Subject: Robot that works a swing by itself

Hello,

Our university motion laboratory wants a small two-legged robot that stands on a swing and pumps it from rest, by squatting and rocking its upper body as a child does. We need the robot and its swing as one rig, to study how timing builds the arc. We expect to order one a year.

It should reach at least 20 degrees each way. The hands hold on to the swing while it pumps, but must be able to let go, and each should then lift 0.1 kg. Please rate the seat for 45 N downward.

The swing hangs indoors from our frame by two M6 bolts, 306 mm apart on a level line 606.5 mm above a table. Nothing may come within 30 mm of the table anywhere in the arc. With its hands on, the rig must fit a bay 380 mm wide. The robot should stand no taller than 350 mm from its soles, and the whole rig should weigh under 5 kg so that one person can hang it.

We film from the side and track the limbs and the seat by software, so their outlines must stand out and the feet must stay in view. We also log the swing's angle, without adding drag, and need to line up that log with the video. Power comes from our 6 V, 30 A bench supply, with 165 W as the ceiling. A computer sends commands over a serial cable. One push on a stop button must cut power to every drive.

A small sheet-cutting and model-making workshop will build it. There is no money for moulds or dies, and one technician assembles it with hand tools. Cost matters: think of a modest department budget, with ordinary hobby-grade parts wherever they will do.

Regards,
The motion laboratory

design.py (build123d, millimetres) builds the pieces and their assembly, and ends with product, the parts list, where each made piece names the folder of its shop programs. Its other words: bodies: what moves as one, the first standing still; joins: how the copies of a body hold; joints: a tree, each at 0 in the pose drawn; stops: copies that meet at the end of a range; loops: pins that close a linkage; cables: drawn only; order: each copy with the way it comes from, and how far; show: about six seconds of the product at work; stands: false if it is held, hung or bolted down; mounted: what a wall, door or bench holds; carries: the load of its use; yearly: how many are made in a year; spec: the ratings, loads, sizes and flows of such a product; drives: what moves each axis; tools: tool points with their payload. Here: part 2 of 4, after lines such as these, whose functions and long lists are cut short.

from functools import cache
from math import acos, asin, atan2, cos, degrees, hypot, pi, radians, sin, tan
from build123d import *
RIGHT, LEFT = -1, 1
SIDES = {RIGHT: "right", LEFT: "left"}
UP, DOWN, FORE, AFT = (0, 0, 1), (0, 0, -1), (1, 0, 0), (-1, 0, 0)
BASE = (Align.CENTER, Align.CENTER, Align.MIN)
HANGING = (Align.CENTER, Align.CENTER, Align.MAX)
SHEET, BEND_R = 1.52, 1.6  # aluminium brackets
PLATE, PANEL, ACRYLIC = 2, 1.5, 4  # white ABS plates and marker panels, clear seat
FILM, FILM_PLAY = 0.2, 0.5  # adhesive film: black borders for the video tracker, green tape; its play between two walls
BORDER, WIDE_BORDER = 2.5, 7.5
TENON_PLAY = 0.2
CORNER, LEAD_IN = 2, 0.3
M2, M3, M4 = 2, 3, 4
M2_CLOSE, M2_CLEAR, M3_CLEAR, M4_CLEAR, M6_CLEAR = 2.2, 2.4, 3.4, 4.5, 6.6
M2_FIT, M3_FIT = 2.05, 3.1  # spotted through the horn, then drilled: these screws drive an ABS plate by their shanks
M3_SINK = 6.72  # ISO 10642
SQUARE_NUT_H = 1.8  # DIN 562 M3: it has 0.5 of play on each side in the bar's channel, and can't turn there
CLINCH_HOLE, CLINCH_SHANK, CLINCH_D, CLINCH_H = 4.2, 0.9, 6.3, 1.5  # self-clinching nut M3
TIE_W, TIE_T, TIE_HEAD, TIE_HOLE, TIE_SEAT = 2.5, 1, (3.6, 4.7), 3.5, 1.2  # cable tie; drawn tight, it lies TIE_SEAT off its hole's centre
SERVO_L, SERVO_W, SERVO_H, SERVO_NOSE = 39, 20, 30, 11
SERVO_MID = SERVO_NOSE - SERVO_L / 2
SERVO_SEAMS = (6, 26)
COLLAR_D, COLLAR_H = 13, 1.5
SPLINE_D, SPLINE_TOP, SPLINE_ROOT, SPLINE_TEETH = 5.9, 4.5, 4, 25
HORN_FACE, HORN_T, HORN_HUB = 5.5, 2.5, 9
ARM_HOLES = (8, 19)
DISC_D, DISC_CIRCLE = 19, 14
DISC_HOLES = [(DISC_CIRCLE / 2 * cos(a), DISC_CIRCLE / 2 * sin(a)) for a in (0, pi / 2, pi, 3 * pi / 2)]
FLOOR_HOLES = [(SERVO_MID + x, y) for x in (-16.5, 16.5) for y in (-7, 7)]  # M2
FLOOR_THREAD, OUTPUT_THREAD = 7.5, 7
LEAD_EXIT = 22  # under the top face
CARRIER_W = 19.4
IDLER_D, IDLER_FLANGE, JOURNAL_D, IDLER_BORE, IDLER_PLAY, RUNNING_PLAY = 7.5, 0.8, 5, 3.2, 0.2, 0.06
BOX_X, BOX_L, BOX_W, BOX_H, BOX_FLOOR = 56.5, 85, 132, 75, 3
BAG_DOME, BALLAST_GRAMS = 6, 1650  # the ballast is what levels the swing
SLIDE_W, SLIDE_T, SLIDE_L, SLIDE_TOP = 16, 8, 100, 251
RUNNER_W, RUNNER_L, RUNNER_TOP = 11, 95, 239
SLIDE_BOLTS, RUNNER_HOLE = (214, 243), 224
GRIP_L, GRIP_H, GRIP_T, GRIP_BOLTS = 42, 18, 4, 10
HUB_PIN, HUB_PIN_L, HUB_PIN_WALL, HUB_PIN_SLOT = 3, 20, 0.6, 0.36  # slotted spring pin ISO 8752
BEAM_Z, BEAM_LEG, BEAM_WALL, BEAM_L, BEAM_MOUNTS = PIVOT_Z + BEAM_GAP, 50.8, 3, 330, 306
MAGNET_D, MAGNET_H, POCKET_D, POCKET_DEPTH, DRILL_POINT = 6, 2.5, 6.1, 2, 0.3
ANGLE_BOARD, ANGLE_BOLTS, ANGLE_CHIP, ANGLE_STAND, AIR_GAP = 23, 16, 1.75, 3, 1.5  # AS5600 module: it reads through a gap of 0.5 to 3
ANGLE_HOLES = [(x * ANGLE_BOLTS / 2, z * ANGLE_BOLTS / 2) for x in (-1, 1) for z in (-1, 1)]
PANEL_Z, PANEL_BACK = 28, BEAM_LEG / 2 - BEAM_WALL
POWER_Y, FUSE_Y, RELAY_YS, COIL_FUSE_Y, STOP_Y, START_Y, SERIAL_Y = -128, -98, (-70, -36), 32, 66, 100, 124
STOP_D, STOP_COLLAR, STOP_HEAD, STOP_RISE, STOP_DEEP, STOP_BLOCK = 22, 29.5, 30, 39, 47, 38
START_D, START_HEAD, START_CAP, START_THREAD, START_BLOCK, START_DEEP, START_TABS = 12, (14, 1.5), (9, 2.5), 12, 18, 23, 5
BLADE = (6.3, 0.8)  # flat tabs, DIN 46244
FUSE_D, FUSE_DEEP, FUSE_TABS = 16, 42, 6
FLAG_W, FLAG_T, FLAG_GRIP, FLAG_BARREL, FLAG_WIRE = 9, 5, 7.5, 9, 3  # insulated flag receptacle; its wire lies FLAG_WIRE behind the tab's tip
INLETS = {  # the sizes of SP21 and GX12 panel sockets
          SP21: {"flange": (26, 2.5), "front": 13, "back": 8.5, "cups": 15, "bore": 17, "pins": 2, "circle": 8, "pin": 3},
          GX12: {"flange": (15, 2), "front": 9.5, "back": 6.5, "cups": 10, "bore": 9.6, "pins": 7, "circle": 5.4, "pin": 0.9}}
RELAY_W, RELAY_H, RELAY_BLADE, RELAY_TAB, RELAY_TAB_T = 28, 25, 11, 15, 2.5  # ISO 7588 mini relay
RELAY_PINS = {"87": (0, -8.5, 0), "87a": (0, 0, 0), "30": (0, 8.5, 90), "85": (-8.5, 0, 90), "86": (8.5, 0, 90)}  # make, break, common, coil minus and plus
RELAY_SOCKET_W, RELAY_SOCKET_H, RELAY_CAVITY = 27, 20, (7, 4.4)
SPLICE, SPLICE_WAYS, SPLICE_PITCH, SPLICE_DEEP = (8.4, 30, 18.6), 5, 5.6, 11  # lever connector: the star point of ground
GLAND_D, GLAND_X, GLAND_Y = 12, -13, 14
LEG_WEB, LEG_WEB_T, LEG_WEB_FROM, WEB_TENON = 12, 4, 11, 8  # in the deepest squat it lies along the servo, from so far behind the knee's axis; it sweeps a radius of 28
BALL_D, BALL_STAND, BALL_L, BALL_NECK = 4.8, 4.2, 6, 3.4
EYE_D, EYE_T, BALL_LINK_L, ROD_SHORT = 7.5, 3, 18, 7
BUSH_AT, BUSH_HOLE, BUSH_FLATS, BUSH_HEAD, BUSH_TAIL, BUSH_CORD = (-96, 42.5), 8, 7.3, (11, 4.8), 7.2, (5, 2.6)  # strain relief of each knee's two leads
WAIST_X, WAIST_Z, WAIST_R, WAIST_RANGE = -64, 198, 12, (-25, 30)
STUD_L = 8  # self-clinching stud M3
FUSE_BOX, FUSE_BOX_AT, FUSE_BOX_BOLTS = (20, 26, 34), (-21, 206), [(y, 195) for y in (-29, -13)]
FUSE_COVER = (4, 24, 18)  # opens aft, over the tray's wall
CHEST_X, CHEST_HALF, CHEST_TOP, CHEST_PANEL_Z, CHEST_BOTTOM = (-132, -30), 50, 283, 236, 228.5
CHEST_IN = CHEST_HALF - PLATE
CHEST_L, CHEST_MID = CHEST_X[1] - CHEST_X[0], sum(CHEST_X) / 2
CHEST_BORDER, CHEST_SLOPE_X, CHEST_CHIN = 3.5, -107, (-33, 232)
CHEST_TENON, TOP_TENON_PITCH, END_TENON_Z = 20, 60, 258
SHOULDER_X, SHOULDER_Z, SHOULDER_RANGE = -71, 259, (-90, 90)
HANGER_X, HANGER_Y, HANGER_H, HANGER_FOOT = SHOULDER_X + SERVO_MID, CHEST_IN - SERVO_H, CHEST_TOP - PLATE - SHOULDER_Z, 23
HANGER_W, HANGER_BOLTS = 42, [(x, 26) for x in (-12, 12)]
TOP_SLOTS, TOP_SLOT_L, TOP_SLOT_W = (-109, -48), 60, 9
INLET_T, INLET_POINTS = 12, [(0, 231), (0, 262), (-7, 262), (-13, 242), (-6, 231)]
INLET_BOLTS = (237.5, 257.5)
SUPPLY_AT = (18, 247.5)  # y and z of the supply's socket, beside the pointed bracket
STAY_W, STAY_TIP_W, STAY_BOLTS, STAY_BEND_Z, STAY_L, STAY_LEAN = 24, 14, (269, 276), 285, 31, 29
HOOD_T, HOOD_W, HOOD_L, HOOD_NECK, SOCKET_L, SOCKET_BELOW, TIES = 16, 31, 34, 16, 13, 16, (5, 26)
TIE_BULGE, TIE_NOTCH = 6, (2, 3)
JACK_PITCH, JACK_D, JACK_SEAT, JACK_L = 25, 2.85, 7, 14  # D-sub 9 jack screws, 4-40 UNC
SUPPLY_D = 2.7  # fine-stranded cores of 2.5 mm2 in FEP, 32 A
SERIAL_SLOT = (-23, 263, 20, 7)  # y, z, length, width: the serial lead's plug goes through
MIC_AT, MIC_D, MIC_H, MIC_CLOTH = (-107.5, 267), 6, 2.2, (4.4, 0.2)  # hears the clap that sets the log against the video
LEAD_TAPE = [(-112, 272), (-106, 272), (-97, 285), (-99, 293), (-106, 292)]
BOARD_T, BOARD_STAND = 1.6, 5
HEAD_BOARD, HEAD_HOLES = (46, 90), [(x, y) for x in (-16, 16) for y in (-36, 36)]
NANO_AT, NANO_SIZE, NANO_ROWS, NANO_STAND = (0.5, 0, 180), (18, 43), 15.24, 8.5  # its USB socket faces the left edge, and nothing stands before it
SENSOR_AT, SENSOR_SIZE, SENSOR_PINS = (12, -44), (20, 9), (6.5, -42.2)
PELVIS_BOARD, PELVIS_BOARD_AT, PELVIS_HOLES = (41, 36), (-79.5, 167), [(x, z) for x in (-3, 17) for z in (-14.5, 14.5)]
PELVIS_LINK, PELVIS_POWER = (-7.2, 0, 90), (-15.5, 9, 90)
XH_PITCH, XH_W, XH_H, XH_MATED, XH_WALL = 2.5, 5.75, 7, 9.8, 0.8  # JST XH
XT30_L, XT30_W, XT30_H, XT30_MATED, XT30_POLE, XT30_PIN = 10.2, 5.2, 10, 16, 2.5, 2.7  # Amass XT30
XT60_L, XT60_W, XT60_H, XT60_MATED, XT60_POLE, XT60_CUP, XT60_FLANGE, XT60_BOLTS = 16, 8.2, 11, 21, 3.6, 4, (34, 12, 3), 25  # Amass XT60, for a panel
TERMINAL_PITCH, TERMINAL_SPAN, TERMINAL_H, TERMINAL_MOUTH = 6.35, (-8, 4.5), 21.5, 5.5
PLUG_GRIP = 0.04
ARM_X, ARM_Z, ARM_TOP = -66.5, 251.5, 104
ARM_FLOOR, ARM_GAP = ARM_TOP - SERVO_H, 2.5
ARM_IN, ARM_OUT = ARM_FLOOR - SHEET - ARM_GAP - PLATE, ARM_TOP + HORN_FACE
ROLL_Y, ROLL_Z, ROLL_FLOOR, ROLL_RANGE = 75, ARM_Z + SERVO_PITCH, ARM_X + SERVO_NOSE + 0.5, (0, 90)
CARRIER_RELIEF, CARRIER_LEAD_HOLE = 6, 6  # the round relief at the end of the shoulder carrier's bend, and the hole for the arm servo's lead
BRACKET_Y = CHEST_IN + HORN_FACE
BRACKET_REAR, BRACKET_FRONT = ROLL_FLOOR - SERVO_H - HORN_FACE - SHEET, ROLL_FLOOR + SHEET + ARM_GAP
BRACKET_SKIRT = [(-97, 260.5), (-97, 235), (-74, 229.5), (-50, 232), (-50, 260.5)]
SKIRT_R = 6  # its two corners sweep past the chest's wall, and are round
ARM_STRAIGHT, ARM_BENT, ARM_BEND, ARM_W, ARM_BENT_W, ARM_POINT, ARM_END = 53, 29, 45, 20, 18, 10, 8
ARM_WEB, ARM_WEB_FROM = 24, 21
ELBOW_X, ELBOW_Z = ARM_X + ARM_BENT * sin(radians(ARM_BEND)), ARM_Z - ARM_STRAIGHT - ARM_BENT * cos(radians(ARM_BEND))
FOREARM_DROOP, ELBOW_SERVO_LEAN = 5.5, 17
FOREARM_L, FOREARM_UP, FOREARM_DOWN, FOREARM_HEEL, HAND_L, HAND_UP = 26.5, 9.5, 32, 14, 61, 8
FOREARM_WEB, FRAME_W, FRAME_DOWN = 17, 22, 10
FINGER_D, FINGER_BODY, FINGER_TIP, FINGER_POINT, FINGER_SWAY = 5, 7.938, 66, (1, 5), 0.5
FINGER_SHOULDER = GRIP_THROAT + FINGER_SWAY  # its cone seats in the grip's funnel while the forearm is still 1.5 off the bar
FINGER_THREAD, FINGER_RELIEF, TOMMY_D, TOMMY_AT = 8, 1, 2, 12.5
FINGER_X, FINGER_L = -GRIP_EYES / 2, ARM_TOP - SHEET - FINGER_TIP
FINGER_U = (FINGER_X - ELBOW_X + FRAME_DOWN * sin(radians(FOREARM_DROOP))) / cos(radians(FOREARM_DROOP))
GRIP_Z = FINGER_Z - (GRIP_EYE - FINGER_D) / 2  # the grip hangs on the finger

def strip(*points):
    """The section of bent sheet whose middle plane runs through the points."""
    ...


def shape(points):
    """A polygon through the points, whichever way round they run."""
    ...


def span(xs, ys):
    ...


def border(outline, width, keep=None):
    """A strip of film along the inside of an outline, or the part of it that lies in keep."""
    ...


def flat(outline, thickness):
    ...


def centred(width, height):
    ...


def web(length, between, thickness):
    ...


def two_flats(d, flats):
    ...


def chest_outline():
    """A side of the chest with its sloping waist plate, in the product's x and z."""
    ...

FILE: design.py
@cache
def make_chest_border():
    return border(span(CHEST_X, (CHEST_PANEL_Z, CHEST_TOP)), CHEST_BORDER)


@cache
def make_waist_border():
    return border(chest_outline(), BORDER, span((CHEST_X[0], CHEST_CHIN[0]), (0, CHEST_BOTTOM + BORDER)) + span((WAIST_X, CHEST_CHIN[0]), (0, CHEST_PANEL_Z - 1)))


@cache
def make_chest_top():
    with BuildPart() as top:
        with BuildSketch():
            with Locations((CHEST_MID, 0)):
                Rectangle(CHEST_L, 2 * CHEST_IN)
                with GridLocations(TOP_TENON_PITCH, 0, 2, 1):
                    Rectangle(CHEST_TENON, 2 * CHEST_HALF)
            with Locations(*[(HANGER_X + x, hand * y) for x, y in HANGER_BOLTS for hand in SIDES], *[(HANGER_X + x, y) for x, y in HEAD_HOLES]):
                Circle(M3_CLEAR / 2, mode=Mode.SUBTRACT)
            with Locations(*[(x, 0) for x in TOP_SLOTS]):
                SlotOverall(TOP_SLOT_L, TOP_SLOT_W, rotation=90, mode=Mode.SUBTRACT)
        extrude(amount=PLATE)
    return top.part


def chest_end(bottom):
    """In the product's y and z."""
    with BuildSketch() as outline:
        add(span((-CHEST_IN, CHEST_IN), (bottom, CHEST_TOP - PLATE)))
        with Locations((0, END_TENON_Z)):
            Rectangle(2 * CHEST_HALF, CHEST_TENON)
    return outline.sketch


@cache
def make_chest_front():
    return flat(chest_end(CHEST_PANEL_Z), PLATE)


@cache
def make_chest_back():
    with BuildPart() as back:
        with BuildSketch():
            add(chest_end(CHEST_BOTTOM))
            with Locations(*[(0, z) for z in INLET_BOLTS + STAY_BOLTS]):
                Circle(M3_CLEAR / 2, mode=Mode.SUBTRACT)
            with Locations(SUPPLY_AT):
                Rectangle(XT60_W + 2 * TENON_PLAY, XT60_L + 2 * TENON_PLAY, mode=Mode.SUBTRACT)
                with GridLocations(0, XT60_BOLTS, 1, 2):
                    Circle(M3_CLEAR / 2, mode=Mode.SUBTRACT)
            with Locations(SERIAL_SLOT[:2]):
                SlotOverall(*SERIAL_SLOT[2:], mode=Mode.SUBTRACT)
        extrude(amount=PLATE)
    return back.part


@cache
def make_shoulder_hanger():
    """The servo's floor lies on y = 0, toward +y; the foot lies under z = 0. It serves both sides."""
    with BuildPart() as hanger:
        extrude(Plane.YZ * strip((-SHEET / 2, -HANGER_H - SERVO_W / 2), (-SHEET / 2, -SHEET / 2), (HANGER_FOOT, -SHEET / 2)), amount=HANGER_W / 2, both=True)
        fillet([e for e in hanger.edges() if e.length < SHEET + 0.01 and abs(e.center().X) > HANGER_W / 2 - 0.01 and (e.center().Y > HANGER_FOOT - 0.01 or e.center().Z < -HANGER_H)], CORNER)
        with BuildSketch(Plane.XZ):
            with Locations(*[(x - SERVO_MID, z - HANGER_H) for x, z in FLOOR_HOLES]):
                Circle(M2_CLEAR / 2)
        extrude(amount=SHEET, mode=Mode.SUBTRACT)
        with Locations(*[(x, y - HANGER_Y) for x, y in HANGER_BOLTS + HEAD_HOLES if y > 0]):
            Hole(CLINCH_HOLE / 2, SHEET)
    return hanger.part


@cache
def make_inlet_bracket():
    """The pointed block on the back: it shields the supply's plug."""
    with BuildPart() as bracket:
        extrude(shape(INLET_POINTS), amount=INLET_T, dir=UP)
        with BuildSketch(Plane.YZ):
            with Locations(*[(z, INLET_T / 2) for z in INLET_BOLTS]):
                Circle(M3 / 2)
        extrude(amount=-2 * INLET_T, mode=Mode.SUBTRACT)
    return bracket.part


@cache
def make_tether_stay():
    """Origin at the bend, on the chest's back. It tapers as the plug does, and each tie lies in a pair of notches"""
    foot, lean = STAY_BOLTS[0] - STAY_BEND_Z - 5, radians(STAY_LEAN)
    with BuildPart() as stay:
        extrude(Plane.XZ * strip((-SHEET / 2, foot), (-SHEET / 2, 0), (-SHEET / 2 + STAY_L * sin(lean), STAY_L * cos(lean))), amount=STAY_W / 2, both=True)
        with BuildSketch(Plane(origin=(-SHEET / 2, 0, 0), x_dir=(0, 1, 0), z_dir=(cos(lean), 0, -sin(lean)))):
            for hand in SIDES:
                add(shape([(hand * y / 2, z) for y, z in ((STAY_W, TIES[0] + 4), (STAY_TIP_W, TIES[1] - 4), (STAY_TIP_W, STAY_L + 1), (STAY_W + 2, STAY_L + 1), (STAY_W + 2, TIES[0] + 4))]))
                with Locations((hand * STAY_W / 2, TIES[0]), (hand * STAY_TIP_W / 2, TIES[1])):
                    Rectangle(2 * TIE_NOTCH[0], TIE_NOTCH[1])
        extrude(amount=SHEET, both=True, mode=Mode.SUBTRACT)
        with BuildSketch(Plane.YZ):
            with Locations(*[(0, z - STAY_BEND_Z) for z in STAY_BOLTS]):
                Circle(CLINCH_HOLE / 2)
        extrude(amount=-SHEET, mode=Mode.SUBTRACT)
    return stay.part


@cache
def make_lead_tape():
    return flat(shape(LEAD_TAPE), FILM)


def board(size, holes, hole, power_sockets=()):
    with BuildPart() as bare:
        with BuildSketch():
            RectangleRounded(*size, CORNER / 2)
            with Locations(*holes):
                Circle(hole / 2, mode=Mode.SUBTRACT)
            for x, y, angle in power_sockets:
                with Locations(Location((x, y), angle)), GridLocations(2 * XT30_POLE, 0, 2, 1):
                    Circle(XT30_PIN / 2, mode=Mode.SUBTRACT)
        extrude(amount=BOARD_T)
    return bare.part


@cache
def make_head_board():
    return board(HEAD_BOARD, HEAD_HOLES, M3 + 0.2)


@cache
def make_pelvis_board():
    return board(PELVIS_BOARD, PELVIS_HOLES, M2_CLOSE, [PELVIS_POWER])


# ---------------------------------------------------------------- arms

def skirt_outline():
    with BuildSketch() as outline:
        add(shape(BRACKET_SKIRT))
        fillet(outline.vertices().sort_by(Axis.Y)[1:3], SKIRT_R)
    return outline.sketch


@cache
def make_right_shoulder_bracket():
    """The fork in which the shoulder block rolls; in the product's coordinates."""
    rear, front, base = BRACKET_REAR + SHEET / 2, BRACKET_FRONT + SHEET / 2, -BRACKET_Y - SHEET / 2
    with BuildPart() as bracket:
        extrude(Plane.XY.offset(ROLL_Z) * strip((rear, -ROLL_Y), (rear, base), (front, base), (front, -ROLL_Y)), amount=SERVO_W / 2, both=True)
        with BuildSketch(Plane.XZ.offset(BRACKET_Y)):
            add(skirt_outline())
            add(span((BRACKET_REAR + SHEET + BEND_R + 1, BRACKET_FRONT - BEND_R - 1), (SHOULDER_Z, ROLL_Z)))
        extrude(amount=SHEET)
        with BuildSketch(*[Plane.YZ.offset(x) for x in (BRACKET_REAR, BRACKET_FRONT)]):
            with Locations((-ROLL_Y, ROLL_Z)):
                Circle(SERVO_W / 2)
        extrude(amount=SHEET)
        for plane, centre in ((Plane.XZ.offset(BRACKET_Y), (SHOULDER_X, SHOULDER_Z)), (Plane.YZ.offset(BRACKET_REAR), (-ROLL_Y, ROLL_Z))):
            with BuildSketch(plane), Locations(centre):
                Circle(M3_CLEAR / 2)
                with Locations(*DISC_HOLES):
                    Circle(M2_CLEAR / 2)
            extrude(amount=SHEET, mode=Mode.SUBTRACT)
        with BuildSketch(Plane.YZ.offset(BRACKET_FRONT)), Locations((-ROLL_Y, ROLL_Z)):
            Circle(JOURNAL_D / 2)
        extrude(amount=SHEET, mode=Mode.SUBTRACT)
    return bracket.part


@cache
def make_left_shoulder_bracket():
    with BuildPart() as bracket:
        add(mirror(make_right_shoulder_bracket(), Plane.XZ, mode=Mode.PRIVATE))
    return bracket.part


@cache
def make_shoulder_border():
    hem = BRACKET_SKIRT[1:4]
    return border(skirt_outline(), BORDER, shape([(x, z + BORDER + 1) for x, z in hem] + [(x, z - 1) for x, z in hem[::-1]]))


@cache
def make_right_shoulder_carrier():
    """Holds the roll servo over the arm servo, at right angles; in the product's coordinates."""
    inner, front, tail = -ARM_FLOOR + SHEET / 2, ROLL_FLOOR + SHEET / 2, SERVO_L - SERVO_NOSE
    lead, relief = ARM_TOP - LEAD_EXIT, ARM_FLOOR + CORNER + CARRIER_RELIEF / 2
    with BuildPart() as carrier:
        extrude(Plane.XY.offset(ARM_Z) * strip((ARM_X - tail, inner), (front, inner), (front, -ROLL_Y - tail)), amount=CARRIER_W / 2, both=True)
        with BuildSketch(Plane.YZ.offset(ROLL_FLOOR)):
            with Locations((-ROLL_Y + SERVO_MID, ROLL_Z)):
                Rectangle(SERVO_L, CARRIER_W)
            add(span((-ROLL_Y - tail, -relief), (ARM_Z, ROLL_Z)))
        extrude(amount=SHEET)
        with BuildSketch(Plane.YZ.offset(ROLL_FLOOR)):
            with Locations((-ROLL_Y, ROLL_Z)):
                Circle(M3_CLEAR / 2)
                with Locations(*FLOOR_HOLES):
                    Circle(M2_CLEAR / 2)
            with Locations(Location((-relief, ARM_Z + (CARRIER_W + CARRIER_RELIEF) / 2), -90)):
                Circle(CARRIER_RELIEF / 2)
            with Locations((-lead, ARM_Z)):
                Circle(CARRIER_LEAD_HOLE / 2)  # the arm servo's cores pass it before they go into their plug
        extrude(amount=SHEET, mode=Mode.SUBTRACT)
        with BuildSketch(Plane.XZ.offset(ARM_FLOOR)), Locations((ARM_X, ARM_Z)):
            Circle(M3_CLEAR / 2)
            with Locations(*FLOOR_HOLES):
                Circle(M2_CLEAR / 2)
        extrude(amount=-SHEET, mode=Mode.SUBTRACT)
    return carrier.part


@cache
def make_left_shoulder_carrier():
    with BuildPart() as carrier:
        add(mirror(make_right_shoulder_carrier(), Plane.XZ, mode=Mode.PRIVATE))
    return carrier.part


@cache
def make_shoulder_tape():
    return flat(centred(SERVO_H - 2, SERVO_W - 3), FILM)


ELBOW_ON_ARM = Location((ELBOW_X - ARM_X, ELBOW_Z - ARM_Z), 90 + ARM_BEND)  # x runs back up the bent part


def arm_outline():
    """Origin on the upper pivot."""
    def edge(hand):
        """Where the straight part's edge meets the bent part's."""
        x = hand * ARM_W / 2
        return x, -ARM_STRAIGHT + (hand * ARM_BENT_W / 2 - x * cos(radians(ARM_BEND))) / sin(radians(ARM_BEND))
    end = [tuple((ELBOW_ON_ARM * Pos(u, v)).position)[:2] for u, v in ((-2, ARM_BENT_W / 2), (-ARM_END, ARM_BENT_W / 2 - 3), (-ARM_END, -ARM_BENT_W / 2))]
    return shape([(0, ARM_POINT), (-ARM_W / 2, ARM_POINT / 3), edge(-1), *end, edge(1), (ARM_W / 2, 0)])


def arm_plate(on_horn):
    with BuildPart() as plate:
        with BuildSketch():
            add(arm_outline())
            with Locations((ARM_W / 2, -ARM_WEB_FROM - ARM_WEB / 2)):
                Rectangle(2 * PLATE, WEB_TENON + TENON_PLAY, mode=Mode.SUBTRACT)
            with Locations(Location((0, 0), -90), ELBOW_ON_ARM):
                Circle((M3_FIT if on_horn else JOURNAL_D) / 2, mode=Mode.SUBTRACT)
                if on_horn:
                    with Locations(*[(r, 0) for r in ARM_HOLES]):
                        Circle(M2_FIT / 2, mode=Mode.SUBTRACT)
        extrude(amount=PLATE)
    return plate.part


@cache
def make_outer_arm():
    return arm_plate(True)


@cache
def make_inner_arm():
    return arm_plate(False)


@cache
def make_arm_border():
    return border(arm_outline(), BORDER)


@cache
def make_arm_web():
    return web(ARM_WEB, ARM_OUT - ARM_IN - PLATE, PLATE)


ELBOW_SERVO = Location((0, 0), 90 - ELBOW_SERVO_LEAN)  # in the forearm's frame


@cache
def make_right_forearm():
    """Carries the elbow servo, steps out past the bar and holds the finger. Origin on the elbow's axis, y as in the product."""
    inner, outer, tip = -ARM_FLOOR + SHEET / 2, -ARM_TOP + SHEET / 2, HAND_L - BORDER
    with BuildPart() as frame:
        extrude(Plane.XY.offset(-FRAME_DOWN) * strip((0, inner), (FOREARM_WEB, inner), (FOREARM_WEB, outer), (tip, outer)), amount=FRAME_W / 2, both=True)
        fillet(frame.edges().filter_by(Axis.Y).group_by(Axis.X)[-1], CORNER)
        with BuildSketch(Plane.XZ.offset(ARM_FLOOR)):
            with Locations(ELBOW_SERVO * Pos(SERVO_MID, 0)):
                RectangleRounded(SERVO_L, SERVO_W, CORNER)
        extrude(amount=-SHEET)
        with BuildSketch(Plane.XZ.offset(ARM_TOP)), Locations((FINGER_U, -FRAME_DOWN)):
            Circle(M3 / 2)  # the finger's stud
        extrude(amount=-SHEET, mode=Mode.SUBTRACT)
        with BuildSketch(Plane.XZ.offset(ARM_FLOOR)), Locations(ELBOW_SERVO):
            Circle(M3_CLEAR / 2)
            with Locations(*FLOOR_HOLES):
                Circle(M2_CLEAR / 2)
        extrude(amount=-SHEET, mode=Mode.SUBTRACT)
    return frame.part


@cache
def make_left_forearm():
    with BuildPart() as frame:
        add(mirror(make_right_forearm(), Plane.XZ, mode=Mode.PRIVATE))
    return frame.part


FINGER_STEP = FINGER_SHOULDER - FINGER_TIP
FINGER_PROFILE = [(FINGER_POINT[0], 0), (FINGER_D, FINGER_POINT[1]), (FINGER_D, FINGER_STEP), (FINGER_BODY, FINGER_STEP + (FINGER_BODY - FINGER_D) / 2)]  # diameter, from the tip


@cache
def make_finger():
    """A pointed pin, screwed onto its stud by a tommy bar; its conical shoulder stops the body's side sway in the grip's funnel. Its root lies on z = 0."""
    with BuildPart() as finger:
        with BuildSketch(Plane.XZ):
            add(shape([(0, 0), (0, FINGER_L), *[(d / 2, FINGER_L - back) for d, back in FINGER_PROFILE], (FINGER_BODY / 2, 0)]))
        revolve(axis=Axis.Z)
        with Locations(Location((0, 0, 0), (180, 0, 0))):
            CounterBoreHole(M3 / 2, M3_CLEAR / 2, FINGER_RELIEF, FINGER_THREAD)
        with Locations(Location((0, 0, TOMMY_AT), (0, 90, 0))):
            Cylinder(TOMMY_D / 2, FINGER_BODY + 1, mode=Mode.SUBTRACT)
    return finger.part


def forearm_outline():
    return shape([(-FOREARM_HEEL, -FOREARM_DOWN), (FOREARM_L, -FOREARM_DOWN), (FOREARM_L, FOREARM_UP), (-1, FOREARM_UP)])


def collar_notch():
    radius = COLLAR_D / 2 + 0.5
    with BuildSketch() as notch:
        Circle(radius)
        Rectangle(2 * radius, 2 * FOREARM_UP, align=(Align.CENTER, Align.MIN))
    return notch.sketch


@cache
def make_forearm_panel():
    return flat(forearm_outline() - collar_notch(), PANEL)


@cache
def make_forearm_border():
    return border(forearm_outline(), BORDER, forearm_outline() - collar_notch())


def hand_outline():
    return span((FOREARM_L + 0.5, HAND_L), (-FOREARM_DOWN, HAND_UP))


@cache
def make_hand_panel():
    return flat(hand_outline(), PANEL)


@cache
def make_hand_border():
    return border(hand_outline(), BORDER, span((FOREARM_L + 0.5 + BORDER, HAND_L), (-FOREARM_DOWN, HAND_UP)))


@cache
def make_elbow_tape():
    """In the servo's coordinates."""
    return flat(span((SERVO_NOSE - SERVO_L + 2, -COLLAR_D / 2), (4.3, SERVO_W / 2 - 1)), FILM)


# ---------------------------------------------------------------- bought: servos, ball links, slides

@cache
def make_servo_case():
    with BuildPart() as case:
        with BuildSketch(), Locations((SERVO_MID, 0)):
            RectangleRounded(SERVO_L, SERVO_W, 1.5)
        extrude(amount=-SERVO_H)
        chamfer(case.edges().group_by(Axis.Z)[0] + case.edges().group_by(Axis.Z)[-1], 0.7)
        with BuildSketch(*[Plane.XY.offset(-down) for down in SERVO_SEAMS]), Locations((SERVO_MID, 0)):  # seams of the three shells
            Rectangle(SERVO_L + 1, SERVO_W + 1)
            RectangleRounded(SERVO_L - 0.5, SERVO_W - 0.5, 1.25, mode=Mode.SUBTRACT)
        extrude(amount=0.3, mode=Mode.SUBTRACT)
        Cylinder(COLLAR_D / 2, COLLAR_H, align=BASE)
        with Locations((0, 0, COLLAR_H)):
            Hole(SPLINE_D / 2 + 0.03, COLLAR_H + SPLINE_ROOT)
        with Locations((-14, 0, 0), (-15, 0, -SERVO_H)):  # label recesses
            Box(16, 10, 1, mode=Mode.SUBTRACT)
        with Locations((SERVO_NOSE, 0, -LEAD_EXIT)):
            Box(3, 4.5, 3, mode=Mode.SUBTRACT)
        with BuildSketch(Plane.XY.offset(-SERVO_H)):
            Circle(M3 / 2)
            with Locations(*FLOOR_HOLES):
                Circle(M2 / 2)
        extrude(amount=FLOOR_THREAD, mode=Mode.SUBTRACT)
    return case.part


@cache
def make_servo_output():
    with BuildPart() as output:
        with Locations((0, 0, SPLINE_TOP)):
            Cylinder(SPLINE_D / 2, SPLINE_TOP + SPLINE_ROOT - 0.1, align=HANGING)
            with PolarLocations(SPLINE_D / 2, SPLINE_TEETH):
                Box(0.6, 0.3, SPLINE_TOP - COLLAR_H - 0.4, align=HANGING, mode=Mode.SUBTRACT)
            Hole(M3 / 2, OUTPUT_THREAD)
    return output.part


def horn(outline, holes):
    with BuildPart() as part:
        extrude(Plane.XY.offset(HORN_FACE) * outline, amount=HORN_T, dir=DOWN)
        with Locations((0, 0, HORN_FACE)):
            Cylinder(HORN_HUB / 2, HORN_FACE - COLLAR_H - 0.5, align=HANGING)
            Hole(M3_CLEAR / 2)
            with Locations(*holes):
                Hole(M2 / 2)
        Cylinder(SPLINE_D / 2, SPLINE_TOP, align=BASE, mode=Mode.SUBTRACT)  # 25-tooth spline
    return part.part


@cache
def make_arm_horn():
    with BuildSketch() as outline:
        with Locations((ARM_HOLES[1] / 2, 0)):
            SlotCenterToCenter(ARM_HOLES[1], 6)
    return horn(outline.sketch, [(r, 0) for r in ARM_HOLES])


@cache
def make_disc_horn():
    with BuildSketch() as outline:
        Circle(DISC_D / 2)
    return horn(outline.sketch, DISC_HOLES)


@cache
def make_link_ball():
    """Its foot points to -z."""
    with BuildPart() as ball:
        Sphere(BALL_D / 2)
        split(bisect_by=Plane.XY.offset(BALL_L - BALL_STAND), keep=Keep.BOTTOM)
        Cylinder(BALL_NECK / 2, BALL_STAND, align=HANGING)
        Hole(M2 / 2 + 0.05)
    return ball.part


@cache
def make_ball_link():
    """Its shank points to +x."""
    with BuildPart() as link:
        Cylinder(EYE_D / 2, EYE_T)
        with Locations(Location((0, 0, 0), (0, 90, 0))):
            Cone(2.2, 1.7, BALL_LINK_L, align=BASE)
        with Locations(*[(0, 0, way * (EYE_T + 1) / 2) for way in (-1, 1)]):
            Cylinder(EYE_D / 2, 1, mode=Mode.SUBTRACT)
        Sphere(BALL_D / 2 + 0.03, mode=Mode.SUBTRACT)
        with Locations(Location((BALL_LINK_L, 0, 0), (0, 90, 0))):
            Hole(M2 / 2, BALL_LINK_L - ROD_SHORT + 1.5)
    return link.part


@cache
def make_rod(length):
    with BuildPart() as rod:
        Cylinder(M2 / 2, length, align=HANGING)
        chamfer(rod.edges().filter_by(GeomType.CIRCLE), 0.24)
    return rod.part


def runner_section(grow):
    """The slide's inner member; its back lies toward +y."""
    with BuildSketch() as section:
        add(span((-RUNNER_W / 2 - grow, RUNNER_W / 2 + grow), (2 - grow, SLIDE_T)))
        with Locations((-RUNNER_W / 2, 4.5), (RUNNER_W / 2, 4.5)):
            Circle(1.2 + grow)  # the rows of balls
    return section.sketch


@cache
def make_slide_rail():
    """Its back lies on y = 0; z as in the product."""
    with BuildPart() as rail:
        with BuildSketch(Plane.XY.offset(SLIDE_TOP)):
            add(span((-SLIDE_W / 2, SLIDE_W / 2), (0, SLIDE_T - 1)))
            add(runner_section(0.05), mode=Mode.SUBTRACT)
        extrude(amount=-SLIDE_L)
        with BuildSketch(Plane.XZ), Locations(*[(0, z) for z in SLIDE_BOLTS]):
            Circle(M3_CLEAR / 2)
        extrude(amount=-SLIDE_T, mode=Mode.SUBTRACT)
    return rail.part


@cache
def make_slide_runner():
    with BuildPart() as runner:
        with BuildSketch(Plane.XY.offset(RUNNER_TOP)):
            add(runner_section(0))
            add(span((-3.5, 3.5), (0, SLIDE_T - 3)), mode=Mode.SUBTRACT)
        extrude(amount=-RUNNER_L)
        with BuildSketch(Plane.XZ):
            with Locations((0, SLIDE_BOLTS[0])):
                Circle(3.1)  # lets the rail's screw through
            with Locations((0, RUNNER_HOLE), (0, GRIP_Z - GRIP_BOLTS / 2), (0, GRIP_Z + GRIP_BOLTS / 2)):
                Circle(M3 / 2)
        extrude(amount=-SLIDE_T, mode=Mode.SUBTRACT)
    return runner.part


@cache
def make_ballast():
    length, width, height = BOX_L - 2 * PLATE - 1, BOX_W - 2 * PLATE - 1, BOX_H - BOX_FLOOR - PLATE - 0.5
    with BuildPart() as bag:
        Box(length, width, height, align=BASE)
        fillet(bag.edges(), 4)
        for rise, less in ((-1, 0), (2 * PLATE + 0.5, 1), (2 * PLATE + 0.7 * BAG_DOME, 14), (2 * PLATE + BAG_DOME, 40)):  # it bulges through the rim
            with BuildSketch(Plane.XY.offset(height + rise)):
                RectangleRounded(BOX_L - 2 * WIDE_BORDER - 2 - less, BOX_W - 2 * WIDE_BORDER - 2 - 1.4 * less, 3 + less / 4)
        loft(ruled=True)
    return bag.part


# ---------------------------------------------------------------- bought: electrics

def xh_length(ways):
    return (ways - 1) * XH_PITCH + 4.9


def socket(length, width, height):
    with BuildPart() as shell:
        Box(length, width, height, align=BASE)
        with Locations((0, 0, CORNER)):
            Box(length - 2 * XH_WALL, width - 2 * XH_WALL, height, align=BASE, mode=Mode.SUBTRACT)
            with Locations((0, -width / 2)):
                Box(1.6, 2 * XH_WALL, height, align=BASE, mode=Mode.SUBTRACT)  # keyway
    return shell.part


def plug(length, width, height, mated):
    with BuildPart() as housing:
        with Locations((0, 0, CORNER)):
            Box(length - 2 * XH_WALL, width - 2 * XH_WALL + PLUG_GRIP, mated - CORNER, align=BASE)
            with Locations((0, XH_WALL - width / 2)):
                Box(1.4, 1.4, height - CORNER, align=BASE)  # key
        with Locations((0, 0, height)):
            Box(length, width, mated - height, align=BASE)
    return housing.part


@cache
def make_xh_socket(ways):
    return socket(xh_length(ways), XH_W, XH_H)


@cache
def make_xh_plug(ways):
    return plug(xh_length(ways), XH_W, XH_H, XH_MATED)


@cache
def make_power_socket():
    return socket(XT30_L, XT30_W, XT30_H)


@cache
def make_power_plug():
    return plug(XT30_L, XT30_W, XT30_H, XT30_MATED)


@cache
def make_supply_socket():
    """Its flange lies behind the panel; its back lies on z = 0, with the solder cups below."""
    with BuildPart() as body:
        add(socket(XT60_L, XT60_W, XT60_H))
        with BuildSketch(Plane.XY.offset(XT60_H - PLATE)):
            RectangleRounded(*XT60_FLANGE[:2], CORNER)
            Rectangle(XT60_L, XT60_W, mode=Mode.SUBTRACT)
            with GridLocations(XT60_BOLTS, 0, 2, 1):
                Circle(M3 / 2, mode=Mode.SUBTRACT)
        extrude(amount=-XT60_FLANGE[2])
        with GridLocations(2 * XT60_POLE, 0, 2, 1):
            Cylinder(2.1, XT60_CUP, align=HANGING)
    return body.part


@cache
def make_supply_plug():
    return plug(XT60_L, XT60_W, XT60_H, XT60_MATED)

@cache
def make_supply_terminal():
    """Two poles along x, their mouths toward -y; origin between the pins."""
    with BuildPart() as block:
        extrude(span((-TERMINAL_PITCH, TERMINAL_PITCH), TERMINAL_SPAN), amount=TERMINAL_H, dir=UP)
        chamfer(block.edges().filter_by(Axis.X).group_by(Axis.Z)[-1].sort_by(Axis.Y)[0], 4)
        with GridLocations(TERMINAL_PITCH, 0, 2, 1):
            with Locations((0, 0, TERMINAL_H)):
                Hole(2.1, 4)  # the screws' wells
            with Locations((0, TERMINAL_SPAN[0], TERMINAL_MOUTH)):
                Box(4, 6, 4, mode=Mode.SUBTRACT)
    return block.part


@cache
def make_controller():
    with BuildPart() as module:
        with GridLocations(NANO_ROWS, 0, 2, 1):
            Box(2.5, 15 * 2.54, NANO_STAND, align=BASE)
        with Locations((0, 0, NANO_STAND)):
            Box(*NANO_SIZE, BOARD_T, align=BASE)
            with Locations(Location((0, 3, BOARD_T), (0, 0, 45))):
                Box(7, 7, 1, align=BASE)
            with Locations((0, 4 - NANO_SIZE[1] / 2, BOARD_T)):
                Box(7.7, 9, 4, align=BASE)  # USB
    return module.part


@cache
def make_inertial_sensor():
    """It stands on the head board on its four pins; origin under its middle."""
    with BuildPart() as module:
        with Locations((0, 0, 2)):
            Box(SENSOR_SIZE[0], 1.2, SENSOR_SIZE[1], align=BASE)
        with Locations((SENSOR_PINS[0] - SENSOR_AT[0], SENSOR_PINS[1] - SENSOR_AT[1], 0)):
            Box(10.2, 2.5, 6, align=BASE)
        with Locations((3, 1, 7)):
            Box(4, 1, 4)
    return module.part


@cache
def make_microphone():
    with BuildPart() as capsule:
        Cylinder(MIC_D / 2, MIC_H, align=BASE)
        fillet(capsule.edges().group_by(Axis.Z)[-1], 0.25)
        Cylinder(MIC_CLOTH[0] / 2, MIC_H + MIC_CLOTH[1], align=BASE)
    return capsule.part


@cache
def make_leg_fuse_holder():
    """Its back lies on x = 0."""
    with BuildPart() as holder:
        Box(*FUSE_BOX, align=(Align.MIN, Align.CENTER, Align.CENTER))
        fillet(holder.edges().filter_by(Axis.X), 1.5)
        with BuildSketch(Plane.YZ), Locations((0, (FUSE_BOX[2] - FUSE_COVER[2]) / 2 - 1)):  # the cover
            RectangleRounded(*FUSE_COVER[1:], 1.5)
        extrude(amount=-FUSE_COVER[0])
        with BuildSketch(Plane.YZ), Locations(*[(y - FUSE_BOX_AT[0], z - FUSE_BOX_AT[1]) for y, z in FUSE_BOX_BOLTS]):
            Circle(M3 / 2)
        extrude(amount=FLOOR_THREAD, mode=Mode.SUBTRACT)
    return holder.part


JACK_SPOTS = [(-HOOD_T / 2, side * JACK_PITCH / 2, JACK_SEAT) for side in SIDES]
JACK_NUT = (SOCKET_L - SOCKET_BELOW, SOCKET_L - SOCKET_BELOW - 6)  # the socket's threads, along the stay


def hood_half():
    """Half the outline of the tether's plug, across and along."""
    return [(HOOD_W / 2, SOCKET_L - SOCKET_BELOW), (HOOD_W / 2, TIES[0] + 4), (HOOD_NECK / 2, TIES[1] - 4), (HOOD_NECK / 2, SOCKET_L - SOCKET_BELOW + HOOD_L)]


@cache
def make_tether_plug():
    """A D-sub hood. It lies on x = 0, toward -x; z runs up the stay."""
    with BuildPart() as hood:
        extrude(Plane.YZ * shape(hood_half() + [(-y, z) for y, z in hood_half()[::-1]]), amount=HOOD_T, dir=AFT)
        with BuildSketch(Plane.YZ.offset(-HOOD_T / 2)):  # seam of the two shells
            add(shape([(y + 1, z) for y, z in hood_half()] + [(-y - 1, z) for y, z in hood_half()[::-1]]))
            add(shape([(y - 0.5, z) for y, z in hood_half()] + [(0.5 - y, z) for y, z in hood_half()[::-1]]), mode=Mode.SUBTRACT)
        extrude(amount=0.3, both=True, mode=Mode.SUBTRACT)
        with Locations((-HOOD_T / 2, 0, SOCKET_L - SOCKET_BELOW)):
            Box(8, 17, 5, align=BASE, mode=Mode.SUBTRACT)
        with Locations(*JACK_SPOTS):
            Box(6, 7, HOOD_L, align=BASE, mode=Mode.SUBTRACT)
            Hole(JACK_D / 2 + 0.1)
    return hood.part


@cache
def make_jack_screw():
    with BuildPart() as jack:
        Cylinder(2.5, 8, align=BASE)
        chamfer(jack.edges().sort_by(Axis.Z)[-1], 0.4)
        Cylinder(JACK_D / 2, JACK_L, align=HANGING)
        with Locations((0, 0, 8)):
            Box(5, 0.8, 2.4, mode=Mode.SUBTRACT)
    return jack.part


@cache
def make_tether_socket():
    with BuildPart() as body:
        with Locations((-HOOD_T / 2, 0, SOCKET_L - SOCKET_BELOW)):
            Box(HOOD_T - 1, HOOD_W, SOCKET_L, align=HANGING)
            chamfer(body.edges().group_by(Axis.Z)[0], 2)
            Box(8 + PLUG_GRIP, 17, 5, align=BASE)
            with GridLocations(0, JACK_PITCH, 1, 2):
                Cylinder(JACK_D / 2, JACK_NUT[0] - JACK_NUT[1], align=HANGING, mode=Mode.SUBTRACT)
    return body.part


@cache
def make_tie(width, stay, bulge):
    """Drawn tight round the plug and into the stay's notches; the bulge takes in the supply's two cores."""
    side = [(-2, width / 2 + bulge), (2 - HOOD_T, width / 2 + bulge)] if bulge else [(0, width / 2)]
    with BuildPart() as tie:
        with BuildSketch() as loop:
            add(shape([(-HOOD_T, -width / 2), (0, -width / 2), (SHEET, -stay / 2), (SHEET, stay / 2), *side, (-HOOD_T, width / 2)]))
            inside = loop.sketch
            offset(amount=TIE_T)
            add(inside, mode=Mode.SUBTRACT)
            with Locations((-HOOD_T - (TIE_T + TIE_HEAD[0]) / 2, -width / 2 + 2)):
                Rectangle(*TIE_HEAD)
        extrude(amount=TIE_W / 2, both=True)
    return tie.part


@cache
def make_lead_tie(width, height, wall):
    """Drawn tight round two leads on a wall, and through it. The wall's face lies on y = 0, the leads run along z on its +y side."""
    with BuildPart() as tie:
        with BuildSketch() as loop:
            add(span((-width / 2, width / 2), (-wall, height)))
            inside = loop.sketch
            offset(amount=TIE_T)
            add(inside, mode=Mode.SUBTRACT)
            with Locations((0, height + TIE_T / 2)):
                Rectangle(*TIE_HEAD[::-1], align=(Align.CENTER, Align.MIN))
        extrude(amount=TIE_W / 2, both=True)
    return tie.part


@cache
def make_angle_sensor():
    """The board's face lies on z = 0, the chip stands on it."""
    with BuildPart() as module:
        with BuildSketch():
            RectangleRounded(ANGLE_BOARD, ANGLE_BOARD, CORNER)
            with Locations(*ANGLE_HOLES):
                Circle(M3_CLEAR / 2, mode=Mode.SUBTRACT)
        extrude(amount=-BOARD_T)
        Box(4.9, 3.9, ANGLE_CHIP, align=BASE)
    return module.part


@cache
def make_magnet():
    with BuildPart() as magnet:
        Cylinder(MAGNET_D / 2, MAGNET_H, align=BASE)
    return magnet.part


@cache
def make_stop_body():
    with BuildPart() as body:
        Cylinder(STOP_COLLAR / 2, 11, align=BASE)
        fillet(body.edges().group_by(Axis.Z)[-1], 1.2)
        Cylinder(STOP_D / 2, 13, align=HANGING)
        with Locations((0, 0, 11)):
            Hole(9, 6)
    return body.part


@cache
def make_stop_head():
    with BuildPart() as head:
        with Locations((0, 0, STOP_RISE)):
            Cylinder(STOP_HEAD / 2, 19, align=HANGING)
            fillet(head.edges().group_by(Axis.Z)[-1], 9)
            Cylinder(9, STOP_RISE - 10, align=HANGING)
    return head.part


@cache
def make_stop_contacts():
    with BuildPart() as contacts:
        with Locations((0, 0, -13)):
            Box(STOP_COLLAR, STOP_COLLAR, 6, align=HANGING)
        with Locations((0, 0, -STOP_DEEP)), GridLocations(0, 10, 1, 2):
            Box(STOP_BLOCK, 9.7, STOP_DEEP - 19, align=BASE)
    return contacts.part


@cache
def make_start_button():
    """Put in from the front: the panel's face lies on z = 0."""
    with BuildPart() as body:
        Cylinder(START_HEAD[0] / 2, START_HEAD[1], align=BASE)
        chamfer(body.edges().group_by(Axis.Z)[-1], 0.8)
        Cylinder(START_D / 2, START_THREAD, align=HANGING)
        Cylinder(START_D / 2 - 1, START_BLOCK, align=HANGING)
        with GridLocations(START_TABS, 0, 2, 1):
            Box(0.5, 2.2, START_DEEP, align=HANGING)
        with Locations((0, 0, START_HEAD[1])):
            Hole(START_CAP[0] / 2, START_CAP[1])
    return body.part


@cache
def make_start_cap():
    with BuildPart() as cap:
        with Locations((0, 0, START_HEAD[1] - START_CAP[1])):
            Cylinder(START_CAP[0] / 2, START_CAP[1] + 0.3, align=BASE)
        fillet(cap.edges().group_by(Axis.Z)[-1], 0.25)
    return cap.part


def relay_pins(z):
    return [Location((x, y, z), (0, 0, angle)) for x, y, angle in RELAY_PINS.values()]


@cache
def make_stop_relay():
    """It stands on its tab, whose back lies on x = 0; the blades point up."""
    with BuildPart() as relay:
        with Locations((-RELAY_W / 2, 0, RELAY_TAB)):
            Box(RELAY_W, RELAY_W, RELAY_H, align=BASE)
        fillet(relay.edges().filter_by(Axis.Z), 1.5)
        with BuildSketch(Plane.YZ), Locations((0, RELAY_TAB / 2)):
            Rectangle(RELAY_TAB, RELAY_TAB)
            Circle(M4_CLEAR / 2, mode=Mode.SUBTRACT)
        extrude(amount=-RELAY_TAB_T)
        with Locations((-RELAY_W / 2, 0)), Locations(*relay_pins(RELAY_TAB + RELAY_H)):
            Box(*BLADE, RELAY_BLADE, align=BASE)
    return relay.part


@cache
def make_relay_socket():
    """Its face lies on z = 0; each crimped receptacle sits in a cavity of its own."""
    with BuildPart() as housing:
        Box(RELAY_SOCKET_W, RELAY_SOCKET_W, RELAY_SOCKET_H, align=BASE)
        fillet(housing.edges().filter_by(Axis.Z), 1.5)
        with Locations(*relay_pins(0)):
            Box(BLADE[0], BLADE[1] - PLUG_GRIP, RELAY_BLADE, align=BASE, mode=Mode.SUBTRACT)
        with Locations(*relay_pins(RELAY_BLADE)):
            Box(*RELAY_CAVITY, RELAY_SOCKET_H, align=BASE, mode=Mode.SUBTRACT)
    return housing.part


@cache
def make_flag_receptacle():
    """Origin on the tip of its tab, which comes from +z; the wire leaves toward +x."""
    with BuildPart() as flag:
        with Locations((0, 0, FLAG_GRIP)):
            Box(FLAG_W, FLAG_T, FLAG_GRIP + FLAG_WIRE + FLAG_T / 2, align=HANGING)
        Box(BLADE[0], BLADE[1] - PLUG_GRIP, FLAG_GRIP, align=BASE, mode=Mode.SUBTRACT)
        with Locations(Location((0, 0, -FLAG_WIRE), (0, 90, 0))):
            Cylinder(FLAG_T / 2 - 0.2, FLAG_BARREL, align=BASE)
            Cylinder(SUPPLY_D / 2 + 0.2, FLAG_BARREL, align=BASE, mode=Mode.SUBTRACT)
    return flag.part


@cache
def make_ground_splice():
    """It stands on z = 0, its mouths up."""
    with BuildPart() as splice:
        Box(*SPLICE, align=BASE)
        fillet(splice.edges().filter_by(Axis.Z), 1)
        with Locations((0, 0, SPLICE[2])), GridLocations(0, SPLICE_PITCH, 1, SPLICE_WAYS):
            Hole(2, SPLICE_DEEP)
    return splice.part


@cache
def make_inlet(thread):
    """A round panel socket, put in from behind: the panel's back lies on z = 0."""
    size = INLETS[thread]
    with BuildPart() as inlet:
        with Locations((0, 0, -size["back"])):
            Cylinder(thread / 2, size["back"] + size["front"], align=BASE)
        Cylinder(size["flange"][0] / 2, size["flange"][1], align=HANGING)
        with Locations((0, 0, size["front"])):
            Hole(size["bore"] / 2, size["front"] - 2)
        with Locations((0, 0, -size["cups"])), PolarLocations(size["circle"] / 2, size["pins"], start_angle=45):
            Cylinder(size["pin"] / 2, size["cups"] + size["front"] - 2, align=BASE)
    return inlet.part


@cache
def make_panel_fuse_holder():
    """Put in from the front: the panel's face lies on z = 0."""
    with BuildPart() as holder:
        Cylinder(FUSE_D / 2 + 1.5, 9, align=BASE)
        chamfer(holder.edges().group_by(Axis.Z)[-1], 1)
        Cylinder(FUSE_D / 2, 10, align=HANGING)
        Cylinder(FUSE_D / 2 - 1, FUSE_DEEP - 8, align=HANGING)
        with GridLocations(0, FUSE_TABS, 1, 2):
            Box(*BLADE, FUSE_DEEP, align=HANGING)
    return holder.part


@cache
def make_gland():
    with BuildPart() as gland:
        Cylinder(GLAND_D / 2, 8, align=HANGING)
        with BuildSketch():
            RegularPolygon(7.5, 6, major_radius=False)
        extrude(amount=3.5)
        Cylinder(GLAND_D / 2, 6, align=BASE)
        with Locations((0, 0, 5.5)):
            Cylinder(8.35, 16.5, align=BASE)
        chamfer(gland.edges().group_by(Axis.Z)[-1], 4, 2.3)
        Hole(3.2)
    return gland.part


# ---------------------------------------------------------------- bought: standard parts

def screw(d, length, head_d, head_h, crown, key):
    with BuildPart() as part:
        Cylinder(head_d / 2, head_h, align=BASE)
        chamfer(part.edges().group_by(Axis.Z)[-1], crown)
        Cylinder(d / 2, length, align=HANGING)
        with BuildSketch(Plane.XY.offset(head_h)):
            if key:
                RegularPolygon(key / 2, 6, major_radius=False)
            else:
                Rectangle(d, d / 4)
                Rectangle(d / 4, d)
        extrude(amount=-0.6 * head_h, mode=Mode.SUBTRACT)
    return part.part


@cache
def make_pan_screw(length):
    return screw(M2, length, 4, 1.6, 0.7, 0)


@cache
def make_button_screw(length):
    return screw(M3, length, 5.7, 1.65, 1.2, 2)


@cache
def make_flange_screw(length):
    with BuildPart() as part:
        add(make_button_screw(length))
        Cylinder(6.9 / 2, 0.6, align=BASE)
    return part.part


@cache
def make_cap_screw(d, length):
    return screw(d, length, 1.5 * d + 1, d, 0.3, d / 2 + 1)


@cache
def make_sunk_screw(length):
    with BuildPart() as part:
        Cone(M3 / 2, M3_SINK / 2, (M3_SINK - M3) / 2, align=HANGING)
        Cylinder(M3 / 2, length, align=HANGING)
        with BuildSketch():
            RegularPolygon(1, 6, major_radius=False)
        extrude(amount=-1.1, mode=Mode.SUBTRACT)
    return part.part


@cache
def make_nut(d, flats, height):
    with BuildPart() as nut:
        with BuildSketch():
            RegularPolygon(flats / 2, 6, major_radius=False)
            Circle(d / 2, mode=Mode.SUBTRACT)
        extrude(amount=height)
    return nut.part


@cache
def make_square_nut():
    with BuildPart() as nut:
        Box(5.5, 5.5, SQUARE_NUT_H, align=BASE)
        Hole(M3 / 2)
    return nut.part


@cache
def make_ring(bore, outside, height):
    with BuildPart() as ring:
        Cylinder(outside / 2, height, align=BASE)
        Hole(bore / 2)
    return ring.part


@cache
def make_clinch_nut():
    with BuildPart() as nut:
        Cylinder(CLINCH_D / 2, CLINCH_H, align=BASE)
        Cylinder(CLINCH_HOLE / 2, CLINCH_SHANK, align=HANGING)
        Hole(M3 / 2)
    return nut.part


@cache
def make_strain_relief():
    """Two hinged halves that close on the leads; its head lies on z = 0, and its tail snaps behind the sheet."""
    neck = 1.7
    with BuildPart() as bush:
        Cylinder(BUSH_HOLE / 2 - 0.1, neck, align=HANGING)
        with Locations((0, 0, -neck)):
            Cone(BUSH_HOLE / 2 - 0.9, BUSH_HOLE / 2 + 0.5, BUSH_TAIL - neck, align=HANGING)
        Box(2 * BUSH_HOLE, BUSH_FLATS - 0.2, BUSH_TAIL, align=HANGING, mode=Mode.INTERSECT)
        extrude(two_flats(BUSH_HEAD[0], BUSH_FLATS + 2.4), amount=BUSH_HEAD[1], dir=UP)
        fillet(bush.edges().group_by(Axis.Z)[-1], 0.8)
        with BuildSketch():
            SlotOverall(*BUSH_CORD)
        extrude(amount=BUSH_TAIL, both=True, mode=Mode.SUBTRACT)
        Box(2 * BUSH_HOLE, 0.3, BUSH_TAIL, align=HANGING, mode=Mode.SUBTRACT)
    return bush.part


@cache
def make_lock_nut():
    with BuildPart() as nut:
        add(make_nut(M3, 5.5, 2.4))
        with Locations((0, 0, 2.4)):
            Cone(2.6, 2.2, 1.6, align=BASE)
        Hole(M3 / 2)
    return nut.part


@cache
def make_post_stud():
    with BuildPart() as stud:
        Cylinder(M3 / 2, STUD_L, align=BASE)
        chamfer(stud.edges().sort_by(Axis.Z)[-1], 0.36)
    return stud.part


@cache
def make_hub_pin():
    with BuildPart() as pin:
        Cylinder(HUB_PIN / 2, HUB_PIN_L)
        chamfer(pin.edges().filter_by(GeomType.CIRCLE), HUB_PIN_WALL, HUB_PIN_WALL / 2)
        Hole(HUB_PIN / 2 - HUB_PIN_WALL)
        with Locations((HUB_PIN / 2, 0, 0)):
            Box(HUB_PIN, HUB_PIN_SLOT, HUB_PIN_L, mode=Mode.SUBTRACT)
    return pin.part


# ---------------------------------------------------------------- where each copy goes, in the order of assembly

# Screws in metal threads get a threadlocker that is safe on plastics; those that clamp acrylic or ABS are tightened to 0.2 N m (M2: 0.04), 11 MPa under a horn's screws.
# Glue is solvent cement between ABS plates, polymerising acrylic cement along the whole edge of the seat's floor (annealed at 80 C after cutting), and epoxy on the magnet.
# Films, marker panels, knee rests, the ground splice and the microphone are stuck on with adhesive tape, and peel off for service; plugs are pushed into their sockets by hand:

places, bodies, joins, servos, order = {}, {"beam": []}, [], {}, []


def facing(point, normal, along=None):
    return Location(Plane(origin=point, z_dir=normal, x_dir=along))


def heading(angle):
    """A direction in the side view, counted up from forward."""
    return cos(radians(angle)), 0, sin(radians(angle))


def upright(side, inner, thickness, x=0, z=0, angle=0):
    """For a plate drawn in the side view, whose nearer face stands inner from the middle plane."""
    return facing((x, -inner if side == RIGHT else inner + thickness, z), (0, -1, 0), heading(angle))


def turned_over(thickness):
    return Pos(0, 0, thickness) * Rot(180, 0, 0)


def outward(side):
    return 0, side, 0


def axis_of(spot):
    return tuple(round(v, 6) for v in spot.z_axis.direction)


def copies(piece, body, *spots):
    first = len(places.setdefault(piece, []))
    places[piece] += spots
    names = [f"{piece}-{first + k + 1}" for k in range(len(spots))]
    bodies.setdefault(body, []).extend(names)
    return names


def step(steps, names, way, travel=40):
    steps.append({"put": names, "from": way, "travel": travel})


def put(steps, piece, body, *spots, way=None, travel=40, glue=(), solder=(), press=()):
    """One step: the copies come along their own axis unless a way is given. Gives the first one's name."""
    names = copies(piece, body, *spots)
    step(steps, names, way or axis_of(spots[0]), travel)
    joins.extend([name, other, how] for how, others in (("glue", glue), ("solder", solder), ("press", press)) for other in others for name in names)
    return names[0]


def put_group(steps, name, aside, way, travel):
    steps.append({"group": name, "steps": aside})
    step(steps, ["@" + name], way, travel)


def clinch(steps, body, sheet, way, points):
    put(steps, "Clinch nut", body, *[facing(point, way) for point in points], travel=8, press=[sheet])


def put_servo(steps, joint, spot, body, moves, horn, horn_spot, screw="Case screw", wall=SHEET, kind="Servo", way=None):
    """A servo with its horn, screwed by its floor to the carrier that is there."""
    case, output = copies(f"{kind} case", body, spot) + copies(f"{kind} output", moves, horn_spot)
    step(steps, [case, output] + copies(horn, moves, horn_spot), way or axis_of(spot))
    put(steps, screw, body, *[spot * Pos(x, y, -SERVO_H - wall) * Rot(180, 0, 0) for x, y in FLOOR_HOLES])
    servos[joint] = [case, output]
    return case


def screw_to_horn(steps, body, horn_spot, thickness, holes):
    put(steps, "Centre screw", body, horn_spot * Pos(0, 0, HORN_FACE + thickness))
    put(steps, "Horn screw", body, *[horn_spot * Pos(x, y, HORN_FACE + thickness) for x, y in holes])


def put_idler(steps, body, spot):
    foot = spot * Pos(0, 0, -SERVO_H - SHEET) * Rot(180, 0, 0)
    put(steps, "Arm idler", body, foot)
    put(steps, "Arm idler screw", body, foot * Pos(0, 0, ARM_GAP + PLATE + IDLER_PLAY + IDLER_FLANGE))


def put_tie(steps, piece, body, spot, *holds):
    names = copies(piece, body, spot)
    steps.append({"put": names, "in_place": "tied"})
    joins.extend([names[0], other, "tie"] for other in holds)


def put_on_washers(steps, piece, body, washer, thickness, spots, **how):
    put(steps, washer, body, *spots, **how)
    put(steps, piece, body, *[spot * Pos(0, 0, thickness) for spot in spots], **how)


def on_board(frame, spots):
    return [frame * Pos(x, y, BOARD_T) * Rot(0, 0, angle) for x, y, angle in spots]


def put_sockets(steps, body, frame, base, kinds):
    """Solders the sockets to a board that is still loose. Gives the steps that plug the leads in once it is mounted."""
    later = []
    for kind, spots in kinds.items():
        put(steps, f"{kind} socket", body, *on_board(frame, spots), solder=[base])
        put(later, f"{kind} plug", body, *on_board(frame, spots))
        joins.extend([a, b, "press"] for a, b in zip(later[-1]["put"], steps[-1]["put"]))
    return later


ARM_HORN_HOLES = [(r, 0) for r in ARM_HOLES]


def on_panel(y, depth=0):
    return facing((BEAM_LEG / 2 - depth, y, BEAM_Z + PANEL_Z), FORE, outward(LEFT))


def pin(y, thread, number, *reaches):
    """The tip of an inlet's solder cup, and points behind it."""
    size = INLETS[thread]
    angle, back = radians(45 + 360 * number / size["pins"]), PANEL_BACK - size["cups"]
    return [(back - x, y + size["circle"] / 2 * cos(angle), BEAM_Z + PANEL_Z + size["circle"] / 2 * sin(angle)) for x in (0, *reaches)]


FUSE_SPOTS = {"Main": on_panel(FUSE_Y), "Coil": on_panel(COIL_FUSE_Y) * Rot(0, 0, 90)}
FLAGS = {kind: [FUSE_SPOTS[kind] * Pos(0, way * FUSE_TABS / 2, -FUSE_DEEP) * Rot(0, 0, angle) for way, angle in zip((1, -1), angles)]
         for kind, angles in (("Main", (180, 0)), ("Coil", (0, 0)))}  # in and out
